Subject: New 5x5 puzzle cube

Hello,

We sell puzzles to schools, clubs and hobby shops. Customers who have mastered the small cubes keep asking for a 5x5: five layers along each axis, every layer turning without end in either direction, and six colours to restore. We expect to sell 200,000 a year.

It has to slip into the pouch we already supply, which takes a cube of up to 70 mm a side. No tile should be narrower than 10 mm, or fingers miss it. Please keep the whole cube under 150 g, as people hold it for hours.

Our customers turn fast. An outer layer should move under 2 N at the edge of the cube, and a turn should still go through when the layer it crosses is 5 degrees out of line, whichever way it is off. Tastes differ, so owners must be able to make their cube firmer or looser at home with ordinary small tools.

It must not fall apart in play. With a layer half turned, a thumb pressing 20 N on an overhanging corner must neither break it nor push it out. A fingernail pulling 10 N on any single piece must not take it out either, at any setting.

The colours have to last as long as the cube, with nothing to peel or rub off. It will live in school bags and damp hands, so nothing may rust. It is for ages 8 and up, and must pass EN 71-1 and EN 71-3.

Our manufacturer is a general toy factory with its own toolroom, plastics moulding, ultrasonic welding, pad printing and hand assembly lines. It buys from the usual suppliers of magnets, die castings, pressings, turned parts, wire goods and fasteners.

Kind regards,
Purchasing

**Design reasoning**

## What the cube has to survive

The cube shows 98 separate units: 6 middle centres, 24 side centres, 24 diagonal centres, 12 middle edges, 24 wings and 8 corners. None but the middle centres can be fastened to anything, because every other unit travels.

- **Thumb on a corner.** With the top layer at 45°, the middle of a corner tile stands 34.2 mm from the axis, 3.2 mm outside the face below. The 20 N bends whatever joins the corner to the inside.
- **Fingernail.** 10 N on that corner levers the layer about its far side: 10 × (34.2 + 31) / 31 = 21 N on one centre.
- **Turning.** 2 N at 31 mm allows 62 N mm.

## Size: 62 mm

The pouch allows 70 mm. At 68 mm, even with the same walls, the estimated mass would grow with the surface to about 159 g. At 55 mm the neck of a corner, worked out below, would rise from 28 to 36 MPa, close to the yield of ABS. I take 62 mm.

## Options weighed

| Question | Option | At the limits | Result |
|---|---|---|---|
| Holding units in | Magnets on a steel ball | 25 units × 10 N × friction 0.2 × 10 mm mean radius = 500 N mm | Loses: 62 allowed |
| | Feet hooked under neighbours, six sprung centres | Only the springs load the tracks | Chosen |
| Outer cut | Flat | A corner is a 13.6 mm block with nothing reaching inward | Loses |
| | Flat outside, dipping inside as a cone | Leaves a passage for a neck | Chosen |
| Layer widths | Five of 12.4 mm | The cone's blended rim reaches 31.2 mm, past the 31 mm face, so no flat is left at the middle of a face | Loses |
| | 13.6 outside, 11.6 inside | The rim ends at 29.5 mm | Chosen |
| Colour | 98 bodies with 150 inset tiles | 249 mouldings with the core | Loses |
| | Shells moulded in their colour | 165 mouldings | Chosen |
| Tension | Fixed pins | 0.1 mm of scatter is play or a jam | Loses |
| | Screw and spring | 0.1 mm changes the load by 0.3 N | Chosen |

## Two tracks round every axis

Every face on which layers meet is a surface of revolution about its axis, so nothing stops a turn of the squared cube.

The inner rail is a hollow sphere of 23.5 mm radius. Each middle centre has a shoulder that overlaps the feet of four side centres by about 1.8 mm. The outer rail is a cylinder of 19 mm radius. Feet of edges, wings and corners reach about 4 mm under it, and their tips stand behind heels on the centre pieces, which resist tipping.

Rails and cones have about 0.1 mm of play, flat faces none. The floors bear nothing and get 0.4 mm. Where two tracks cross, feet have 0.9 mm rounds or 25° ramps, to let a layer start while another is slightly off.

## The neck of a corner

The cones leave 2.3 mm beside the cube's diagonal on three sides. A round neck of 2.1 mm radius has a section modulus of 7.3 mm³. The load acts about 16 mm from where the neck leaves its foot: 20 × 16 / 7.3 = 44 MPa, above the roughly 40 MPa at which ABS yields. A three-sided neck with its flats at the same 2.1 mm has 11.3 mm³, which gives 28 MPa even if the layer below gives no support. So the corner is a three-sided stalk with three shells closed round it.

## Tension the owner can set

Each middle centre turns on the plain shank of an M3 × 20 screw. A spring between the screw's head and the centre presses the centre inward.

- Spring: 0.6 mm stainless wire, 4.5 mm outside, 6 working coils. Rate = 70,000 × 0.6⁴ / (8 × 3.9³ × 6) = 3.2 N/mm.
- Free length 9.5 mm, fitted 8 mm: 1.5 × 3.2 = 4.8 N.
- A centre can lift 0.5 mm before it meets the head.
- One turn is 0.5 mm, so preload runs from 6.4 N with no lift, one turn tighter, to 4.0 N with 0.75 mm, half a turn looser.
- A full turn looser would leave a wing an estimated 10 N of hold, with no margin. So a ring under the cap meets the screw's head at half a turn and keeps the cap from closing.

The cap over each screw has four legs, pressed in 0.05 mm tight. A notch at each corner takes a pick.

## Materials and moulds

Each kind of shell is needed 4.8 million times a year, so hardened tools with many cavities pay. Masterbatch colours the plastic, and one tool serves all six colours.

| Piece | Material | Process | What it asks of the shape |
|---|---|---|---|
| Core | PA6 | Injection moulding, four side pins | Parting through four arms, 1° draft on the other two |
| Centre body | ABS | Injection moulding | Stepped bore from one pin; outside narrows inward |
| Cap | ABS | Injection moulding, two plates | Short skirt and ring, at most 3 mm, without draft |
| Side and diagonal centres | Low-friction ABS, silicone-filled | Injection moulding, two slides | Drawn along the 15° slope of the hook; cored from the side facing the edges |
| Edge and wing halves | ABS | Injection moulding | Split on the diagonal between two colours, which opens the hollow |
| Corner shell | ABS | Injection moulding, two plates | Hollow pyramid, sockets along the pull |
| Corner stalk | ABS | Injection moulding, one slide | Parting through two rows of pegs; cored foot |
| Spring | Stainless spring steel | Automatic coiling | Closed ends |
| Screw | Stainless steel | Bought | M3, low head, size 1 cross recess |

ABS shrinks about 0.6%, or 0.07 mm on an 11.6 mm tile. Acetal slides better but shrinks about 2%, or 0.23 mm, which is harder to hold against 0.1 mm of play.

Side and diagonal centres are 12 of the 16 pieces round each outer rail. In plain ABS a turn would peak at an estimated 2.4 N, so theirs is filled with silicone, which I take to cut their friction by a third even when oiled: 2.4 × (1 − 12 / 16 / 3) = 1.8 N, to be measured, as flat faces rub too.

Shells join by 2.5 mm pegs in 2.45 mm sockets. The grip of such a press fit is uncertain, so they are also welded ultrasonically at the pegs: 10 N needs 0.5 mm² of weld at 20 MPa, and the side of one peg offers π × 2.5 × 3 = 24 mm². The two halves of a middle edge are the same moulding, each with two pegs and two sockets.

## Building from the bottom up

1. Press the edges and wings together, close three shells round each stalk, and weld them all at their pegs.
2. Screw five centres with their springs to the core, slack, with the top arm free.
3. Slide in the bottom layer from the side, then build up the three inner layers from above. Most of their units swing in along a track, and the second layer's four wings go straight down.
4. Lay in the top layer, then fit the sixth centre, spring and screw.
5. Set all screws alike, oil the tracks with silicone, press in the caps and turn every layer.

## Check against the brief

| Target | Verdict |
|---|---|
| Up to 70 mm a side | Met: 62 mm |
| Tiles at least 10 mm | Met: 11.6 mm at the narrowest |
| Under 150 g | To be weighed: I aimed at 120 g, and the pieces as drawn come to an estimated 132 g |
| Endless turning | Met: all cuts are surfaces of revolution |
| 2 N at the edge | Missed when dry or at the tightest setting: estimated 1.1 N running and 1.8 N peak as set and oiled, to be measured, but about double when dry, and 1.8 × 6.4 / 4.8 = 2.4 N peak at the tightest setting even when oiled |
| 5° out of line | Missed one way: estimated 8° forward but only 2 to 3° in reverse |
| 20 N on a corner | To be tested: 28 MPa against about 40, not counting the sharp corner at the neck's root, which needs a round, and an estimated 30 N to push a corner out even with the screws a full turn slack |
| 10 N pull | To be tested: weakest is a wing uncovered by a half-turned layer, estimated at 14 N as set and (14 + 10) / 2 = 12 N half a turn slack, the loosest at which a cap closes; shells are welded, but caps hold by press fits alone, whose grip is not worked out |
| Adjustable at home | Not shown yet: it takes only a pick and a small cross screwdriver, but the force that lifts a cap has to be worked out along with its snap beads |
| Lasting colour | Met: coloured right through |
| No rust | Met: screws and springs are stainless, as bare steel could rust behind caps that don't seal |
| EN 71-1 and EN 71-3 | To be tested, pigments and silicone included |
| 200,000 a year | Not shown yet: the processes suit it, but 165 × 200,000 = 33 million mouldings a year, for which cavities, machine hours and assembly time have to be worked out; tools not costed |

Weak spots, of which I accept all but the first two:

- The pegs' 0.05 mm interference is less than normal moulding scatter, so core pins must be matched to pegs at tool trials. A loose peg won't weld well either.
- At the tightest setting a centre cannot lift, so a misaligned layer locks sooner; the next section takes this up.
- At the loosest, 5.9 mm of full thread is left in the core.
- A flush cap is slow to lift, and there are no thrust washers under the springs.

## A cube that still catches in reverse and can lose a cap

The model that follows doesn't settle these five points yet, and all hold up its release:

- **Dry tracks:** without oil the peak is about 2 × 1.8 = 3.6 N. Whether owners may have to re-oil a dry cube is a question for the buyer.
- **Tightest setting:** 2 N allows a preload of about 4.8 × 2 / 1.8 = 5.3 N, a third of a turn tighter. The screw needs a stop there, which also leaves the centre some lift; 5° must pass at that setting too.
- **Root of the corner's neck:** it needs a round where it leaves the foot. Its radius has to be worked out against the room beside the rails, and the 28 MPa again with the notch.
- **Reverse turns:** ramps and rounds on the feet must grow until 5° passes. The narrowest feet, 2.2 mm wide, take rounds of only 1.1 mm, so the floor of the outer track must move outward; how far has to be worked out, as it costs hold under the rails.
- **Caps:** they need snap beads, tested at 10 N. The height of a bead has to be worked out, as a pick must still lift the cap. Without beads, a cap can also stay on over a screw a full turn slack, standing 0.25 mm proud. The pull on a wing is to be tested after this and the larger ramps.

design.py (build123d, millimetres) builds the pieces and their assembly, and ends with product, the parts list, where each made piece names the folder of its shop programs. Its other words: bodies: what moves as one, the first standing still; joins: how the copies of a body hold; joints: a tree, each at 0 in the pose drawn; holds_by: the pair that keeps a setting, or hand, or load; stops: copies that meet at the end of a range; springs: their two ends; order: each copy with the way it comes from, and how far; show: about six seconds of the product at work; yearly: how many are made in a year; spec: the ratings, loads, sizes and flows of such a product.

FILE: design.py
from collections import namedtuple
from functools import cache
from math import asin, degrees, sqrt

from build123d import *

SIDE = 62
HALF = SIDE / 2
TILE = 11.6  # width of each of the three inner layers
INNER, OUTER = TILE / 2, 1.5 * TILE  # the two cuts, from the middle of the cube
TWIST = {"bottom": -33, "second": 0, "middle": 0, "fourth": 0, "top": 22}
EDGE_R = 0.7  # round the rim of every tile
CENTRE_R, BLOCK_R = 1.8, 4  # tile corners: of the centres, and of a block of nine
EDGE_TILE_R, CORNER_TILE_R = 2.2, 1.5

# Tracks: each cut is a surface of revolution with a rail, under which the feet of the layer beyond it run.
# The feet of edges and corners reach under those of the centre pieces, almost to a centre's shoulder, so that none can tip
BALL = 23.5  # radius of the inner rail, a hollow sphere that hooks over the feet
RAIL = 19  # radius of the outer rail, a cylinder
FLOOR = {INNER: 3.7, OUTER: 6.3}  # how near the feet come to the middle plane
PLAY = 0.1  # on rails and cones, which bear
RELIEF = 0.4  # on floors, which don't
FOOT_R, RAMP_L, RAMP = 0.9, 1.5, 25  # lead-ins where two tracks cross: rounds on a foot's sides, ramps on its top
DISH_DROP, BLEND_R = 2.8, 3  # the outer cut dips as a cone this far below the cube's diagonal, to pass the stalks
DISH_R, LIP = (OUTER + DISH_DROP) * sqrt(2), RAIL / sqrt(2) - DISH_DROP  # the cone's rim, and its height at the rail
HEEL, TOE = FLOOR[INNER] + RELIEF / 2, FLOOR[OUTER] - RELIEF / 2  # both sides of a wing's foot
WAIST, TIP = FLOOR[INNER] - RELIEF / 2, FLOOR[OUTER] + RELIEF / 2  # half a foot of the middle row; where the deep feet end
DIAGONAL_TOE, WING_TOE, CORNER_TOE = 10.4, 11.7, 16.8  # where these feet end along their tracks
CENTRE_FOOT, EDGE_FOOT, CORNER_FOOT = 16.5, 15.5, 16.2  # soles, from the middle of the cube

# Shells
WALL, THICK_WALL, TILE_T, DRAFT, BORE_DRAFT = 1, 1.2, 1.5, 1, 0.6
PEG_D, PEG_L, TIGHT, LEAD, SOCKET_L = 2.5, 3, 0.05, 0.2, 3.3  # round pegs are pressed into countersunk sockets
SOCKET_D, POST_D, CORNER_BOSS = PEG_D - TIGHT, 2.9, 0.9  # pegs stand on posts, sockets lie in bosses
EDGE_PEGS = [(3.5, 28), (-3.5, 33.5)]  # on the split face
WING_PEGS = [(8.1, 25), (TILE, 32.5)]
NECK, NECK_R = 2.1, 1.2  # the stalk is three-sided: from its axis to a flat, and the round of its edges
CORNER_MOUTH, COLLAR, CORNER_PEGS = 34, 36, [37.5, 41]  # along the stalk: the shells close round it, and sit on two pegs each
DIMPLE_D, DIMPLE_L, DIMPLE_TAPER = 5, 4, 20  # the corner's foot is cored out

# Core and tension
ARM_D, UPRIGHT_D, ARM_L, PILOT_D, PILOT_L = 6.4, 6.2, 12, 2.6, 10.2
SCREW_D, PITCH, SCREW_L, THREAD_L, HEAD_D, HEAD_H = 3, 0.5, 20, 8, 6, 1.8  # M3 x 0.5; a pitch of thread is to spare at the tightest setting
CROSS, CROSS_W, CROSS_L = 3.2, 0.8, 1.4  # cross recess, size 1
STEM_D, STEM_END, BORE_D = 7.3, 14, 5  # the stem stays clear of the screw's thread, and of the core, so the spring loads the feet
PIVOT_D, GUIDE_D, GUIDE_H = 3.2, 6.2, 1.8  # a centre turns on the screw's plain shank and, with four ribs, on its head
SPRING_D, WIRE, SPRING_L, SPRING_FREE, COILS = 4.5, 0.6, 8, 9.5, 6
SPRING_SEAT, LIFT = 17, 0.5  # a centre can lift until it meets the screw's head
SCREW_SEAT = SPRING_SEAT + SPRING_L
SETTING = 360 * LIFT / PITCH  # degrees of a screw until its head meets the centre
SLACK = SETTING / 2  # degrees the other way until it meets the ring under the cap
HOOK_IN, SWING, SIDEWAYS = 2, 45, 60  # a unit is lifted over a hook or swung along a track; a bottom corner comes from the side

# Cap: the four legs of its arched skirt are pressed into the centre, any way round
SEAT, SEAT_R, SKIRT_L, ARCH_R, ARCH_H = 9.4, 1.5, 3, 2.8, 1.6
NOTCH_R, NOTCH_H = 2.6, 0.8  # a pick goes in at a corner's notch to prise the cap off
RIM = HALF - TILE_T

# Each piece is built where it lies in the top face, about the middle of the cube
SPLIT = Plane((0, 0, 0), x_dir=(1, 0, 0), z_dir=(0, -1, 1))  # between two colours of an edge or corner
MITRE = Plane((0, 0, 0), x_dir=(0, -1, 0), z_dir=(-1, 0, 1))  # a corner shell's second split
STALK = Plane((0, 0, 0), x_dir=(-1, -1, 2), z_dir=(1, 1, 1))  # along a corner's stalk
SPOKE = Plane((0, 0, 0), x_dir=STALK.z_dir, z_dir=STALK.x_dir)  # along the pegs of a corner shell
LEAN = 15  # side and diagonal centres leave their moulds along the slope of their hooks
POCKET = Plane.XZ.rotated((-LEAN, 0, 0))
AXES = {"+X": Rot(0, 90, 0), "-X": Rot(0, -90, 0), "+Y": Rot(-90, 0, 0), "-Y": Rot(90, 0, 0), "+Z": Rot(0, 0, 0), "-Z": Rot(180, 0, 0)}
BASE = (Align.CENTER, Align.CENTER, Align.MIN)
FAR = 60


@cache
def dish(axis, side, wall=0):
    """The room beyond the outer cut (side 1) or before it (side -1), with its share of the play, and a wall more."""
    flat, drop = OUTER - side * wall, DISH_DROP + side * (PLAY / 2 + wall * sqrt(1.5))
    rim = ((flat + drop) * sqrt(2), flat)
    with BuildPart() as part:
        with BuildSketch(Plane.XZ) as profile:
            Polygon(*[(0, -drop), rim, (FAR, flat), (FAR, side * FAR), (0, side * FAR)][::side], align=None)
            fillet(profile.vertices().sort_by_distance(rim)[0], BLEND_R)
        revolve(axis=Axis.Z)
    return AXES[axis] * part.part


def track(axis, radius, floor=-FAR):
    """The round room under a rail, from its floor outward."""
    return AXES[axis] * Solid.make_cylinder(radius, FAR - floor, Plane.XY.offset(floor))


def ball(side, wall=0):
    """The inner rail (side 1) or the tops of the feet under it (side -1)."""
    return Solid.make_sphere(BALL + side * PLAY / 2 + wall).rotate(Axis.Z, -90)


def ramp(axis, cut, end, way):
    """A lead-in about +X or +Y, at one end of a foot in the inner track or of a rail over the outer one. It faces what stays."""
    radius, slope = (RAIL, way * RAMP) if cut == OUTER else (sqrt(BALL**2 - INNER * HEEL), 180 - way * RAMP)
    start = degrees(asin((end - way * RAMP_L) / radius))
    return Plane(Rot(0, 0, 0 if axis == "+X" else -90) * Rot(-start, 0, 0) * Pos(0, 0, radius) * Rot(slope, 0, 0))


def tile_block(x0, x1, y0, y1, radii, rooms=(), inset=0):
    """A tile and the body below it, less rooms. Its corners, anticlockwise from (x0, y0), stay round all the way down the cones."""
    corners = [(x0 + inset, y0 + inset), (x1 - inset, y0 + inset), (x1 - inset, y1 - inset), (x0 + inset, y1 - inset)]
    start = 0 if rooms and y1 == HALF else y0 + inset  # an edge's neck reaches in under the centre pieces
    with BuildPart() as part:
        with BuildSketch():
            Polygon((x0 + inset, start), (x1 - inset, start), *corners[2:], align=None)
        extrude(amount=HALF - inset)
        for room in rooms:
            add(room, mode=Mode.SUBTRACT)
        upright = lambda corner: part.edges().filter_by(Axis.Z).sort_by_distance((*corner, HALF - inset))[0]
        for corner, radius in zip(corners, radii):
            if radius - inset > EDGE_R:
                fillet(upright(corner), radius - inset)
        fillet(part.edges().group_by(Axis.Z)[-1] + [upright(c) for c, radius in zip(corners, radii) if radius - inset <= EDGE_R], EDGE_R)
    return part.part


def mirrored(half):
    return half + [(-x, y) for x, y in reversed(half)]


def make_core():
    with BuildPart() as part:
        with BuildSketch(Plane.YZ, Plane.ZX):
            Circle(ARM_D / 2)
        extrude(amount=ARM_L, both=True)
        with BuildSketch():
            Circle(UPRIGHT_D / 2)
        extrude(amount=ARM_L, both=True, taper=DRAFT)
        ends = part.faces().filter_by(GeomType.PLANE)
        with BuildSketch(*ends):
            Circle(PILOT_D / 2)
        extrude(amount=-PILOT_L, taper=BORE_DRAFT, mode=Mode.SUBTRACT)
        with BuildSketch(*ends):  # lead-in for the screw
            Circle(PIVOT_D / 2)
        extrude(amount=-PITCH, taper=45, mode=Mode.SUBTRACT)
    return part.part


def make_centre():
    floor = SCREW_SEAT - LIFT
    with BuildPart() as part:
        with BuildSketch(Plane.XY.offset(RIM)):
            RectangleRounded(TILE, TILE, CENTRE_R)
        extrude(amount=-TILE, taper=BORE_DRAFT)
        add(ball(1), mode=Mode.SUBTRACT)  # the shoulder that holds four side centres down
        with BuildSketch(Plane.XY.offset(floor)):
            Circle(STEM_D / 2)
        extrude(amount=STEM_END - floor, taper=BORE_DRAFT)
        with BuildSketch(Plane.XY.offset(RIM)):  # seat for the cap's skirt, without draft where it grips
            RectangleRounded(SEAT, SEAT, SEAT_R)
        extrude(amount=-SKIRT_L, mode=Mode.SUBTRACT)
        with BuildSketch(Plane.XY.offset(RIM - SKIRT_L)):
            RectangleRounded(SEAT, SEAT, SEAT_R)
        extrude(amount=floor - RIM + SKIRT_L, taper=DRAFT, mode=Mode.SUBTRACT)
        fillet(part.edges().filter_by_position(Axis.Z, floor - PLAY, floor + PLAY), WALL / 4)
        with BuildSketch(Plane.XY.offset(floor)):  # ribs round the screw's head
            with PolarLocations(GUIDE_D / 2, 4):
                Rectangle((SEAT + WALL - GUIDE_D) / 2, THICK_WALL, align=(Align.MIN, Align.CENTER))
        extrude(amount=GUIDE_H)
        with BuildSketch(Plane.XY.offset(RIM)):
            with GridLocations(TILE, TILE, 2, 2):
                Circle(NOTCH_R)
        extrude(amount=-NOTCH_H, mode=Mode.SUBTRACT)
        with BuildSketch(Plane.XY.offset(floor)):  # spring bore
            Circle(BORE_D / 2)
        extrude(amount=SPRING_SEAT - floor, taper=BORE_DRAFT, mode=Mode.SUBTRACT)
        Hole(PIVOT_D / 2)
    return part.part


def make_cap():
    with BuildPart() as part:
        add(tile_block(-INNER, INNER, -INNER, INNER, [CENTRE_R] * 4))
        split(bisect_by=Plane.XY.offset(RIM))
        with BuildSketch(Plane.XY.offset(RIM)):
            RectangleRounded(SEAT + TIGHT, SEAT + TIGHT, SEAT_R + TIGHT / 2)
            offset(amount=-WALL, mode=Mode.SUBTRACT)
        extrude(amount=-SKIRT_L)
        chamfer(part.faces().sort_by(Axis.Z)[0].outer_wire().edges(), LEAD)
        with Locations((0, 0, RIM - SKIRT_L + ARCH_H - ARCH_R)):
            for turn in ((90, 0, 0), (0, 90, 0)):
                Cylinder(ARCH_R, TILE, rotation=turn, mode=Mode.SUBTRACT)
        with BuildSketch(Plane.XY.offset(RIM)):  # a ring round the cross recess keeps the cap from closing over a slack screw
            Circle(CROSS / 2 + WALL)
            Circle(CROSS / 2, mode=Mode.SUBTRACT)
        extrude(amount=SCREW_SEAT + HEAD_H + PITCH * SLACK / 360 - RIM)
    return part.part


def centre_foot(outline, ends):
    """A round-cornered block under the inner rail, with a ramp at each end."""
    with BuildPart() as part:
        with BuildSketch(Plane.XY.offset(CENTRE_FOOT)) as plan:
            Polygon(*outline, align=None)
            fillet(plan.vertices(), FOOT_R)
        extrude(amount=TILE)
        add(ball(-1), mode=Mode.INTERSECT)
        for axis, end, way in ends:
            split(bisect_by=ramp(axis, INNER, end, way))
    return part.part


def pocket(outline, tile):
    """What is cored out of a side or diagonal centre, from the side that faces the edge pieces."""
    with BuildPart() as part:
        with BuildSketch(POCKET.offset(-OUTER)) as mouth:
            Polygon(*outline, align=None)
            fillet(mouth.vertices(), WALL / 2)
        extrude(amount=OUTER + WALL + WALL, taper=BORE_DRAFT)
        split(bisect_by=Plane.XY.offset(HALF - tile), keep=Keep.BOTTOM)
        split(bisect_by=Plane.ZX.offset(INNER + THICK_WALL))
    return part.part


def make_side_centre():
    wide, narrow, step = INNER - THICK_WALL, WAIST - THICK_WALL, BALL + WALL
    ends = [("+Y", -WAIST, -1), ("+Y", WAIST, 1)]
    with BuildPart() as part:
        add(tile_block(-INNER, INNER, INNER, OUTER, [CENTRE_R] * 4, [dish("+Y", 1), track("+Y", RAIL + PLAY / 2)]))
        for axis in ("-X", "+X"):
            add(ball(1).split(Plane(AXES[axis]).offset(WAIST)), mode=Mode.SUBTRACT)
        add(centre_foot(mirrored([(WAIST, HEEL), (WAIST, TOE + WALL)]), ends) - track("+Y", RAIL + PLAY / 2))
        for axis, end, way in ends:
            split(bisect_by=ramp(axis, OUTER, end, way))
        add(centre_foot(mirrored([(WAIST, HEEL), (WAIST, TOE)]), ends))  # the heel, which the tips of the deep feet keep in
        add(pocket(mirrored([(narrow, RAIL + 3 * WALL), (narrow, step), (wide, step), (wide, FAR)]), THICK_WALL), mode=Mode.SUBTRACT)
    return part.part


def make_diagonal_centre():
    axes, toe = ["+X", "+Y"], DIAGONAL_TOE
    near, far, low = INNER + WALL, OUTER - 2 * WALL, RAIL + 2 * WALL
    rails, heels = [track(axis, RAIL + PLAY / 2) for axis in axes], [(axis, HEEL, -1) for axis in axes]
    plan = [(HEEL, HEEL), (toe, HEEL), (toe, toe - 2 * WALL), (toe - 2 * WALL, toe), (HEEL, toe)]
    with BuildPart() as part:
        add(tile_block(INNER, OUTER, INNER, OUTER, [CENTRE_R] * 4, [dish(axis, 1) for axis in axes] + rails))
        add(tile_block(0, OUTER, 0, OUTER, [0, 0, BLOCK_R, 0]), mode=Mode.INTERSECT)  # the corner of the block of nine
        add(centre_foot(plan, heels + [(axis, toe, 1) for axis in axes]) - rails)
        for axis, end, way in heels:
            split(bisect_by=ramp(axis, OUTER, end, way))
        add(centre_foot([(HEEL, HEEL), (TOE, HEEL), (TOE, TOE), (HEEL, TOE)], heels))
        add(pocket([(near, low), (LIP - WALL, low), (far, DISH_R - WALL), (far, FAR), (near, FAR)], TILE_T), mode=Mode.SUBTRACT)
    return part.part


def edge_foot(x0, x1, inset=0):
    """The narrow neck of an edge or wing, with the foot that reaches under the centre pieces."""
    with BuildPart() as part:
        with Locations((x0, TIP + inset, INNER)):
            Box(x1 - x0, TILE, BALL - INNER, align=Align.MIN)
        add(dish("+Y", -1, inset + RELIEF / 2) - track("+Y", RAIL - PLAY / 2 - inset), mode=Mode.SUBTRACT)  # the neck clears the cone
        if not inset:
            sides = part.faces().filter_by(Plane.YZ).edges()
            fillet(sides.filter_by_position(Axis.Y, 0, OUTER - 3).filter_by_position(Axis.Z, TILE, FAR), FOOT_R)
    return part.part


def edge_shell(blank, room, outline, pegs, sockets):
    """One colour of an edge or wing: a hollow shell that is open on the diagonal split."""
    with BuildPart() as hollow:
        with BuildSketch(SPLIT) as mouth:
            Polygon(*outline, align=None)
            fillet(mouth.vertices(), WALL / 3)
        extrude(amount=TILE, taper=DRAFT)
        add(room, mode=Mode.INTERSECT)
        with BuildSketch(SPLIT):
            for place in pegs + sockets:
                with Locations(place):
                    Circle(POST_D / 2 if place in pegs else SOCKET_D / 2 + THICK_WALL)
                    if place in sockets:  # cored down to the wall
                        Circle((SOCKET_D - PLAY) / 2, mode=Mode.SUBTRACT)
        extrude(amount=TILE, taper=-DRAFT, mode=Mode.SUBTRACT)
    with BuildPart() as part:
        add(blank)
        split(bisect_by=SPLIT)
        split(bisect_by=Plane(SPLIT.y_dir * EDGE_FOOT).rotated((-45 - DRAFT, 0, 0)))
        add(hollow.part, mode=Mode.SUBTRACT)
        for place in pegs:
            with Locations(SPLIT.location * Pos(*place) * Rot(180, 0, 0)):
                Cylinder(PEG_D / 2, PEG_L, align=BASE)
        for place in sockets:
            with Locations(SPLIT.location * Pos(*place) * Rot(180, 0, 0)):
                CounterSinkHole(SOCKET_D / 2, SOCKET_D / 2 + LEAD, SOCKET_L)
    return part.part


def edge_body(inset):
    rooms = [dish("+Y", -1, inset), ball(1, inset)]
    return tile_block(-INNER, INNER, OUTER, HALF, [EDGE_TILE_R, EDGE_TILE_R, 0, 0], rooms, inset) + edge_foot(-WAIST, WAIST, inset)


def make_edge_half():
    wide, narrow, step = INNER - WALL - PLAY / 2, WAIST - THICK_WALL, BALL + WALL
    outline = mirrored([(narrow, EDGE_FOOT + WALL), (narrow, step), (wide, step), (wide, FAR)])
    return edge_shell(edge_body(0), edge_body(WALL), outline, EDGE_PEGS, [(-x, y) for x, y in EDGE_PEGS])


def wing_body(inset):
    rooms = [dish("+Y", -1, inset), dish("+X", 1, inset), track("+X", RAIL + PLAY / 2 + inset)]
    return tile_block(INNER, OUTER, OUTER, HALF, [EDGE_TILE_R, EDGE_TILE_R, 0, 0], rooms, inset)


def wing_shell(pegs, sockets):
    near, far, low = INNER + WALL + PLAY / 2, OUTER - WALL - PLAY / 2, RAIL + THICK_WALL
    outline = [(near, low), (LIP - WALL, low), (far, DISH_R + WALL), (far, FAR), (near, FAR)]
    with BuildPart() as blank:
        add(edge_foot(HEEL, TOE))
        add(ball(-1), mode=Mode.INTERSECT)
        split(bisect_by=ramp("+X", INNER, WING_TOE, -1))
        add(wing_body(0).split(ramp("+X", OUTER, LIP, -1)))
    return edge_shell(blank.part, wing_body(WALL), outline, pegs, sockets)


def make_right_wing():
    return wing_shell(WING_PEGS, [])


def make_left_wing():
    return mirror(wing_shell([], WING_PEGS), Plane.YZ)


def neck():
    with BuildSketch() as section:
        RegularPolygon(NECK, 3, major_radius=False)
        fillet(section.vertices(), NECK_R)
    return section.sketch


def make_corner_shell():
    face = SPOKE.offset(2 * NECK - NECK_R + PLAY)
    with BuildPart() as hollow:
        add(Pos(0, 0, WALL - TILE_T) * tile_block(OUTER, HALF, OUTER, HALF, [CORNER_TILE_R, 0, 0, 0], inset=WALL))
        split(bisect_by=Plane(STALK.location * Pos(0, 0, COLLAR) * Rot(0, -DRAFT, 0)))
        with BuildSketch(face):  # a boss for the stalk's pegs, cored down to the tile
            SlotCenterPoint((sum(CORNER_PEGS) / 2, 0), (CORNER_PEGS[-1], 0), SOCKET_D + 2 * CORNER_BOSS)
            with Locations([(s, 0) for s in CORNER_PEGS]):
                Circle((SOCKET_D - PLAY) / 2, mode=Mode.SUBTRACT)
        extrude(amount=TILE, taper=-BORE_DRAFT, mode=Mode.SUBTRACT)
    with BuildPart() as part:
        add(tile_block(OUTER, HALF, OUTER, HALF, [CORNER_TILE_R, 0, 0, 0]))
        add(hollow.part, mode=Mode.SUBTRACT)
        for plane in (SPLIT, MITRE, STALK.offset(CORNER_MOUTH)):
            split(bisect_by=plane)
        with BuildSketch(STALK):  # the collar bears on the neck's flats, which lie across the seams
            add(neck())
        extrude(amount=CORNER_PEGS[-1], mode=Mode.SUBTRACT)
        with Locations([face.location * Pos(s, 0) * Rot(180, 0, 0) for s in CORNER_PEGS]):
            CounterSinkHole(SOCKET_D / 2, SOCKET_D / 2 + LEAD, SOCKET_L)
    return part.part


def make_corner_stalk():
    with BuildPart() as part:
        with Locations((TIP, TIP, TIP)):  # three-sided foot, which clears three floors; the far faces are the ramps on its tips
            Box(*[CORNER_TOE - TIP] * 3, align=Align.MIN)
        fillet(part.edges(), FOOT_R)
        for axis in ("+X", "+Y", "+Z"):
            add(track(axis, RAIL - PLAY / 2), mode=Mode.INTERSECT)
        split(bisect_by=STALK.offset(CORNER_FOOT))
        with BuildSketch(STALK.offset(CORNER_FOOT + WALL)):
            add(neck())
        extrude(amount=CORNER_PEGS[-1] + PEG_D / 2 - CORNER_FOOT - WALL / 2)
        with BuildSketch(STALK.offset(CORNER_FOOT)):
            Circle(DIMPLE_D / 2)
        extrude(amount=DIMPLE_L, taper=DIMPLE_TAPER, mode=Mode.SUBTRACT)
        with Locations([STALK.location * Rot(0, 0, turn) * Pos(0, 0, s) * Rot(0, 90, 0) for turn in (0, 120, 240) for s in CORNER_PEGS]):
            with Locations((0, 0, NECK_R)):
                Cylinder(PEG_D / 2, 2 * (NECK - NECK_R) + PEG_L, align=BASE)
    return part.part


def make_spring():
    with BuildPart() as part:
        with BuildSketch():
            Circle(SPRING_D / 2)
            Circle(SPRING_D / 2 - WIRE, mode=Mode.SUBTRACT)
        extrude(amount=SPRING_L)
    return part.part


def make_screw():
    with BuildPart() as part:
        Cylinder(HEAD_D / 2, HEAD_H, align=BASE)
        fillet(part.edges().sort_by(Axis.Z)[-1], HEAD_H / 3)
        with BuildSketch():
            Circle(SCREW_D / 2)
        extrude(amount=-SCREW_L)
        chamfer(part.edges().sort_by(Axis.Z)[0], PITCH)
        with BuildSketch(Plane.XY.offset(HEAD_H)):
            Rectangle(CROSS, CROSS_W)
            Rectangle(CROSS_W, CROSS)
        extrude(amount=-CROSS_L, mode=Mode.SUBTRACT)
    return part.part


# The "dots" pattern: on each face, the colour of the frame and of the block of nine centres
FACES = {"+Z": ("yellow", "green"), "-Y": ("orange", "white"), "-X": ("green", "red"),
         "+X": ("blue", "orange"), "+Y": ("red", "yellow"), "-Z": ("white", "blue")}
COLOURS = {"yellow": "#e4e41a", "green": "#4cc41e", "orange": "#ff8a1c", "red": "#c81e3a", "white": "#f2f2f2", "blue": "#3cc0e4"}
HOMES = {"Centre": (0, 0, 2), "Cap": (0, 0, 2), "Side centre": (0, 1, 2), "Diagonal centre": (1, 1, 2), "Edge half": (0, 2, 2),
         "Right wing": (1, 2, 2), "Left wing": (-1, 2, 2), "Corner shell": (2, 2, 2)}  # column, row and layer as built

JOINED = [("Cap", "Centre", "press"), ("Edge half", "Edge half", "press"), ("Right wing", "Left wing", "press"), ("Corner stalk", "Corner shell", "press")]  # all but the caps are then welded at their pegs
LAYERS = dict(zip(range(-2, 3), TWIST))
Copy = namedtuple("Copy", "name piece kind cell place")
COPIES = []


def put(kind, colour, turn, home, height=0):
    cell = tuple(round(v) for v in (turn * Pos(home)).position)
    piece = f"{kind} {colour}".strip()
    place = Pos(0, 0, HALF) * Rot(0, 0, TWIST[LAYERS[cell[2]]]) * turn * Pos(0, 0, height)
    COPIES.append(Copy(f"{piece}-{sum(c.piece == piece for c in COPIES) + 1}", piece, kind, cell, place))


for axis, (frame, block) in FACES.items():
    quarters = [AXES[axis] * Rot(0, 0, angle) for angle in range(0, 360, 90)]
    put("Spring", "", AXES[axis], (0, 0, 0), SPRING_SEAT)
    put("Screw", "", AXES[axis], (0, 0, 0), SCREW_SEAT)
    for kind, home in HOMES.items():
        for turn in quarters if home[1] else quarters[:1]:
            put(kind, frame if home[1] == 2 else block, turn, home)
            if kind == "Corner shell" and "Z" in axis:
                put("Corner stalk", "", turn, home)


def placed(shape, piece):
    return [c.place * shape for c in COPIES if c.piece == piece]


def each(kind):
    return [c for c in COPIES if c.kind == kind]


def unit(cell):
    """The mouldings that travel together in one cell, a stalk first, without a centre's cap."""
    return sorted((c for c in COPIES if c.cell == cell and c.kind != "Cap"), key=lambda c: c.kind != "Corner stalk")


def spot(copy, point):
    return (copy.place * Pos(point)).position


def step(copy, way=(0, 0, 1)):
    """Puts a copy in from a direction that is given in its own coordinates."""
    return {"put": [copy.name], "from": spot(copy, way) - copy.place.position, "travel": HALF}


TENSION = {centre.cell: (spring, screw) for centre, spring, screw in zip(each("Centre"), each("Spring"), each("Screw"))}

def rubbing(k):
    """Two copies that the springs press together between layer k and the middle layer."""
    pair = (unit((0, 0, k))[0], TENSION[0, 0, k][0]) if abs(k) == 2 else (unit((2, 0, k))[0], unit((2, 0, 0))[0])
    return [c.name for c in pair]


def way_in(i, j, k):
    """A unit is slid in level at the bottom, swung in along a track in the three inner layers, and laid in at the top."""
    face, up = Vector(int(i / 2), int(j / 2)), Vector(0, 0, 1)
    if k == -2:
        out = (face if face.length else Vector(i, j)).rotate(Axis.Z, TWIST["bottom"] + (SIDEWAYS if face.length > 1 else 0)).normalized()
        return {"from": out, "travel": HALF} if face.length == 1 else {"path": [up * HOOK_IN, out * HALF]}
    way = {"from": up, "travel": SIDE}
    if k == -1 and abs(i) != abs(j):  # from the gap between two centres
        way["turn"] = {"at": up * HALF, "axis": face.cross(Vector(i, j)) if i * j else up, "angle": SWING / 3 if i * j else SWING}
    elif k in (0, 1):
        way["turn"] = {"at": up * HALF, "axis": face.cross(up).normalized(), "angle": SWING}
    return way


def assembly_order():
    """The spider first, with its top arm free; then layer by layer from below, and last the sixth centre and the caps."""
    *spider, top = [[step(unit(cell)[0]), *map(step, TENSION[cell])] for cell in sorted(TENSION, key=lambda c: c[2])]
    groups, steps = [], [{"put": ["Core-1"]}, *sum(spider, [])]
    for k in LAYERS:
        inner, outer = ["Side centre", "Diagonal centre"], ["Corner stalk", "Right wing", "Edge half"]
        kinds = inner + outer if k < 0 else outer + inner[::-1]
        for cell in dict.fromkeys(c.cell for kind in kinds for c in each(kind) if c.cell[2] == k):
            first, *shells = unit(cell)
            name, way = (f"corner {cell}", STALK.x_dir) if first.kind == "Corner stalk" else (f"edge {cell}", SPLIT.z_dir)
            if shells:
                groups.append({"group": name, "steps": [{"put": [first.name]}, *[step(shell, way) for shell in shells]]})
            steps.append({"put": [f"@{name}" if shells else first.name], **way_in(*cell)})
    return groups + steps + top + [step(cap) for cap in each("Cap")]


if __name__ == "__main__":
    centre, cap, side, diagonal = make_centre(), make_cap(), make_side_centre(), make_diagonal_centre()
    edge, right, left, corner = make_edge_half(), make_right_wing(), make_left_wing(), make_corner_shell()
    assembly = Compound(children=[
        Pos(0, 0, HALF) * make_core(),  # Core-1
        *placed(make_spring(), "Spring"),  # Spring
        *placed(make_screw(), "Screw"),  # Screw
        *placed(make_corner_stalk(), "Corner stalk"),  # Corner stalk
        *placed(centre, "Centre yellow"),  # Centre yellow
        *placed(centre, "Centre green"),  # Centre green
        *placed(centre, "Centre orange"),  # Centre orange
        *placed(centre, "Centre red"),  # Centre red
        *placed(centre, "Centre white"),  # Centre white
        *placed(centre, "Centre blue"),  # Centre blue
        *placed(cap, "Cap yellow"),  # Cap yellow
        *placed(cap, "Cap green"),  # Cap green
        *placed(cap, "Cap orange"),  # Cap orange
        *placed(cap, "Cap red"),  # Cap red
        *placed(cap, "Cap white"),  # Cap white
        *placed(cap, "Cap blue"),  # Cap blue
        *placed(side, "Side centre yellow"),  # Side centre yellow
        *placed(side, "Side centre green"),  # Side centre green
        *placed(side, "Side centre orange"),  # Side centre orange
        *placed(side, "Side centre red"),  # Side centre red
        *placed(side, "Side centre white"),  # Side centre white
        *placed(side, "Side centre blue"),  # Side centre blue
        *placed(diagonal, "Diagonal centre yellow"),  # Diagonal centre yellow
        *placed(diagonal, "Diagonal centre green"),  # Diagonal centre green
        *placed(diagonal, "Diagonal centre orange"),  # Diagonal centre orange
        *placed(diagonal, "Diagonal centre red"),  # Diagonal centre red
        *placed(diagonal, "Diagonal centre white"),  # Diagonal centre white
        *placed(diagonal, "Diagonal centre blue"),  # Diagonal centre blue
        *placed(edge, "Edge half yellow"),  # Edge half yellow
        *placed(edge, "Edge half green"),  # Edge half green
        *placed(edge, "Edge half orange"),  # Edge half orange
        *placed(edge, "Edge half red"),  # Edge half red
        *placed(edge, "Edge half white"),  # Edge half white
        *placed(edge, "Edge half blue"),  # Edge half blue
        *placed(right, "Right wing yellow"),  # Right wing yellow
        *placed(right, "Right wing green"),  # Right wing green
        *placed(right, "Right wing orange"),  # Right wing orange
        *placed(right, "Right wing red"),  # Right wing red
        *placed(right, "Right wing white"),  # Right wing white
        *placed(right, "Right wing blue"),  # Right wing blue
        *placed(left, "Left wing yellow"),  # Left wing yellow
        *placed(left, "Left wing green"),  # Left wing green
        *placed(left, "Left wing orange"),  # Left wing orange
        *placed(left, "Left wing red"),  # Left wing red
        *placed(left, "Left wing white"),  # Left wing white
        *placed(left, "Left wing blue"),  # Left wing blue
        *placed(corner, "Corner shell yellow"),  # Corner shell yellow
        *placed(corner, "Corner shell green"),  # Corner shell green
        *placed(corner, "Corner shell orange"),  # Corner shell orange
        *placed(corner, "Corner shell red"),  # Corner shell red
        *placed(corner, "Corner shell white"),  # Corner shell white
        *placed(corner, "Corner shell blue"),  # Corner shell blue
    ])

product = {
    "name": "5x5x5 puzzle cube",
    "yearly": 200000,
    "pieces": {
        "Core": {"folder": "core", "material": "PA6", "finish": "#7ed321 plastic"},
        "Spring": {"folder": "spring", "material": "stainless steel", "finish": "steel"},
        # The screw forms its own thread in the core, whose grip locks it
        "Screw": {"bought": f"puzzle screw M3x20, thread {THREAD_L} long, low head, cross recess 1", "material": "stainless steel", "finish": "steel", "grams": 1.4,
                  "threads": [{"male": True, "d": SCREW_D, "pitch": -PITCH, "from": [0, 0, THREAD_L - SCREW_L], "to": [0, 0, -SCREW_L]}]},
        "Corner stalk": {"folder": "corner_stalk", "material": "ABS", "finish": f"{COLOURS['red']} plastic"},
        **{f"{kind} {colour}": {"folder": kind.lower().replace(" ", "_"), "finish": f"{shade} plastic",
                               "material": "low-friction ABS" if kind in ("Side centre", "Diagonal centre") else "ABS"}
           for kind in HOMES for colour, shade in COLOURS.items()},
    },
    "bodies": {"middle": ["Core-1"], **{LAYERS[k]: [c.name for c in COPIES if c.cell[2] == k] for k in LAYERS if k},
               **{f"screw {n}": [screw.name] for n, screw in enumerate(each("Screw"), 1)}},
    "joins": [[a.name, b.name, how] for first, second, how in JOINED for a in each(first) for b in each(second)
              if a.cell == b.cell and (a.kind != b.kind or a.name < b.name)],
    "joints": [
        # A layer is held by the friction of all its sprung rails and flat faces; one rubbing pair is named
        *[{"name": f"{LAYERS[k]} layer", "type": "hinge", "on": "middle", "moves": LAYERS[k], "at": [0, 0, HALF], "axis": [0, 0, 1],
           "holds_by": rubbing(k)} for k in LAYERS if k],
        # Tension is set from one turn tighter to half a turn looser, with the cap prised off; the screw is turned further out only to take the cube apart
        *[{"name": f"tension {n}", "type": "screw", "on": "middle", "moves": f"screw {n}", "at": spot(screw, (0, 0, 0)),
           "axis": step(screw)["from"], "pitch": PITCH, "range": [-SETTING, SLACK]} for n, screw in enumerate(each("Screw"), 1)]],
    "stops": [{"joint": f"tension {n}", "at": angle, "between": [screw.name, piece.name]}
              for n, (cap, (cell, (spring, screw))) in enumerate(zip(each("Cap"), TENSION.items()), 1)
              for angle, piece in ((-SETTING, unit(cell)[0]), (SLACK, cap))],
    "springs": [{"copy": spring.name, "from": [LAYERS[cell[2]], spot(spring, (0, 0, 0))], "to": [f"screw {n}", spot(spring, (0, 0, SPRING_L))]}
                for n, (cell, (spring, screw)) in enumerate(TENSION.items(), 1)],
    # Five centres are screwed to the core and left slack; the units are hooked in round this spider, and all six screws are then set alike
    "order": assembly_order(),
    "show": [{"move": {"top layer": -TWIST["top"], "bottom layer": -TWIST["bottom"]}, "seconds": 1},
             {"move": {"top layer": 90 - TWIST["top"], "fourth layer": 90}, "seconds": 1},
             {"move": {"second layer": -180}, "seconds": 1.4},
             {"move": {"top layer": 270 - TWIST["top"], "bottom layer": 90 - TWIST["bottom"]}, "seconds": 1.4},
             {"move": {"top layer": 360, "fourth layer": 0, "second layer": -360, "bottom layer": 0}, "seconds": 1.6}],
    "spec": {"size": [None, None, SIDE], "grams": 120,
             "loads": [{"on": "Corner shell yellow-1", "newtons": 20, "way": [0, 0, -1],  # a thumb on an overhanging corner
                        "at": spot(each("Corner shell")[0], ((OUTER + HALF) / 2, (OUTER + HALF) / 2, HALF))}]},
}
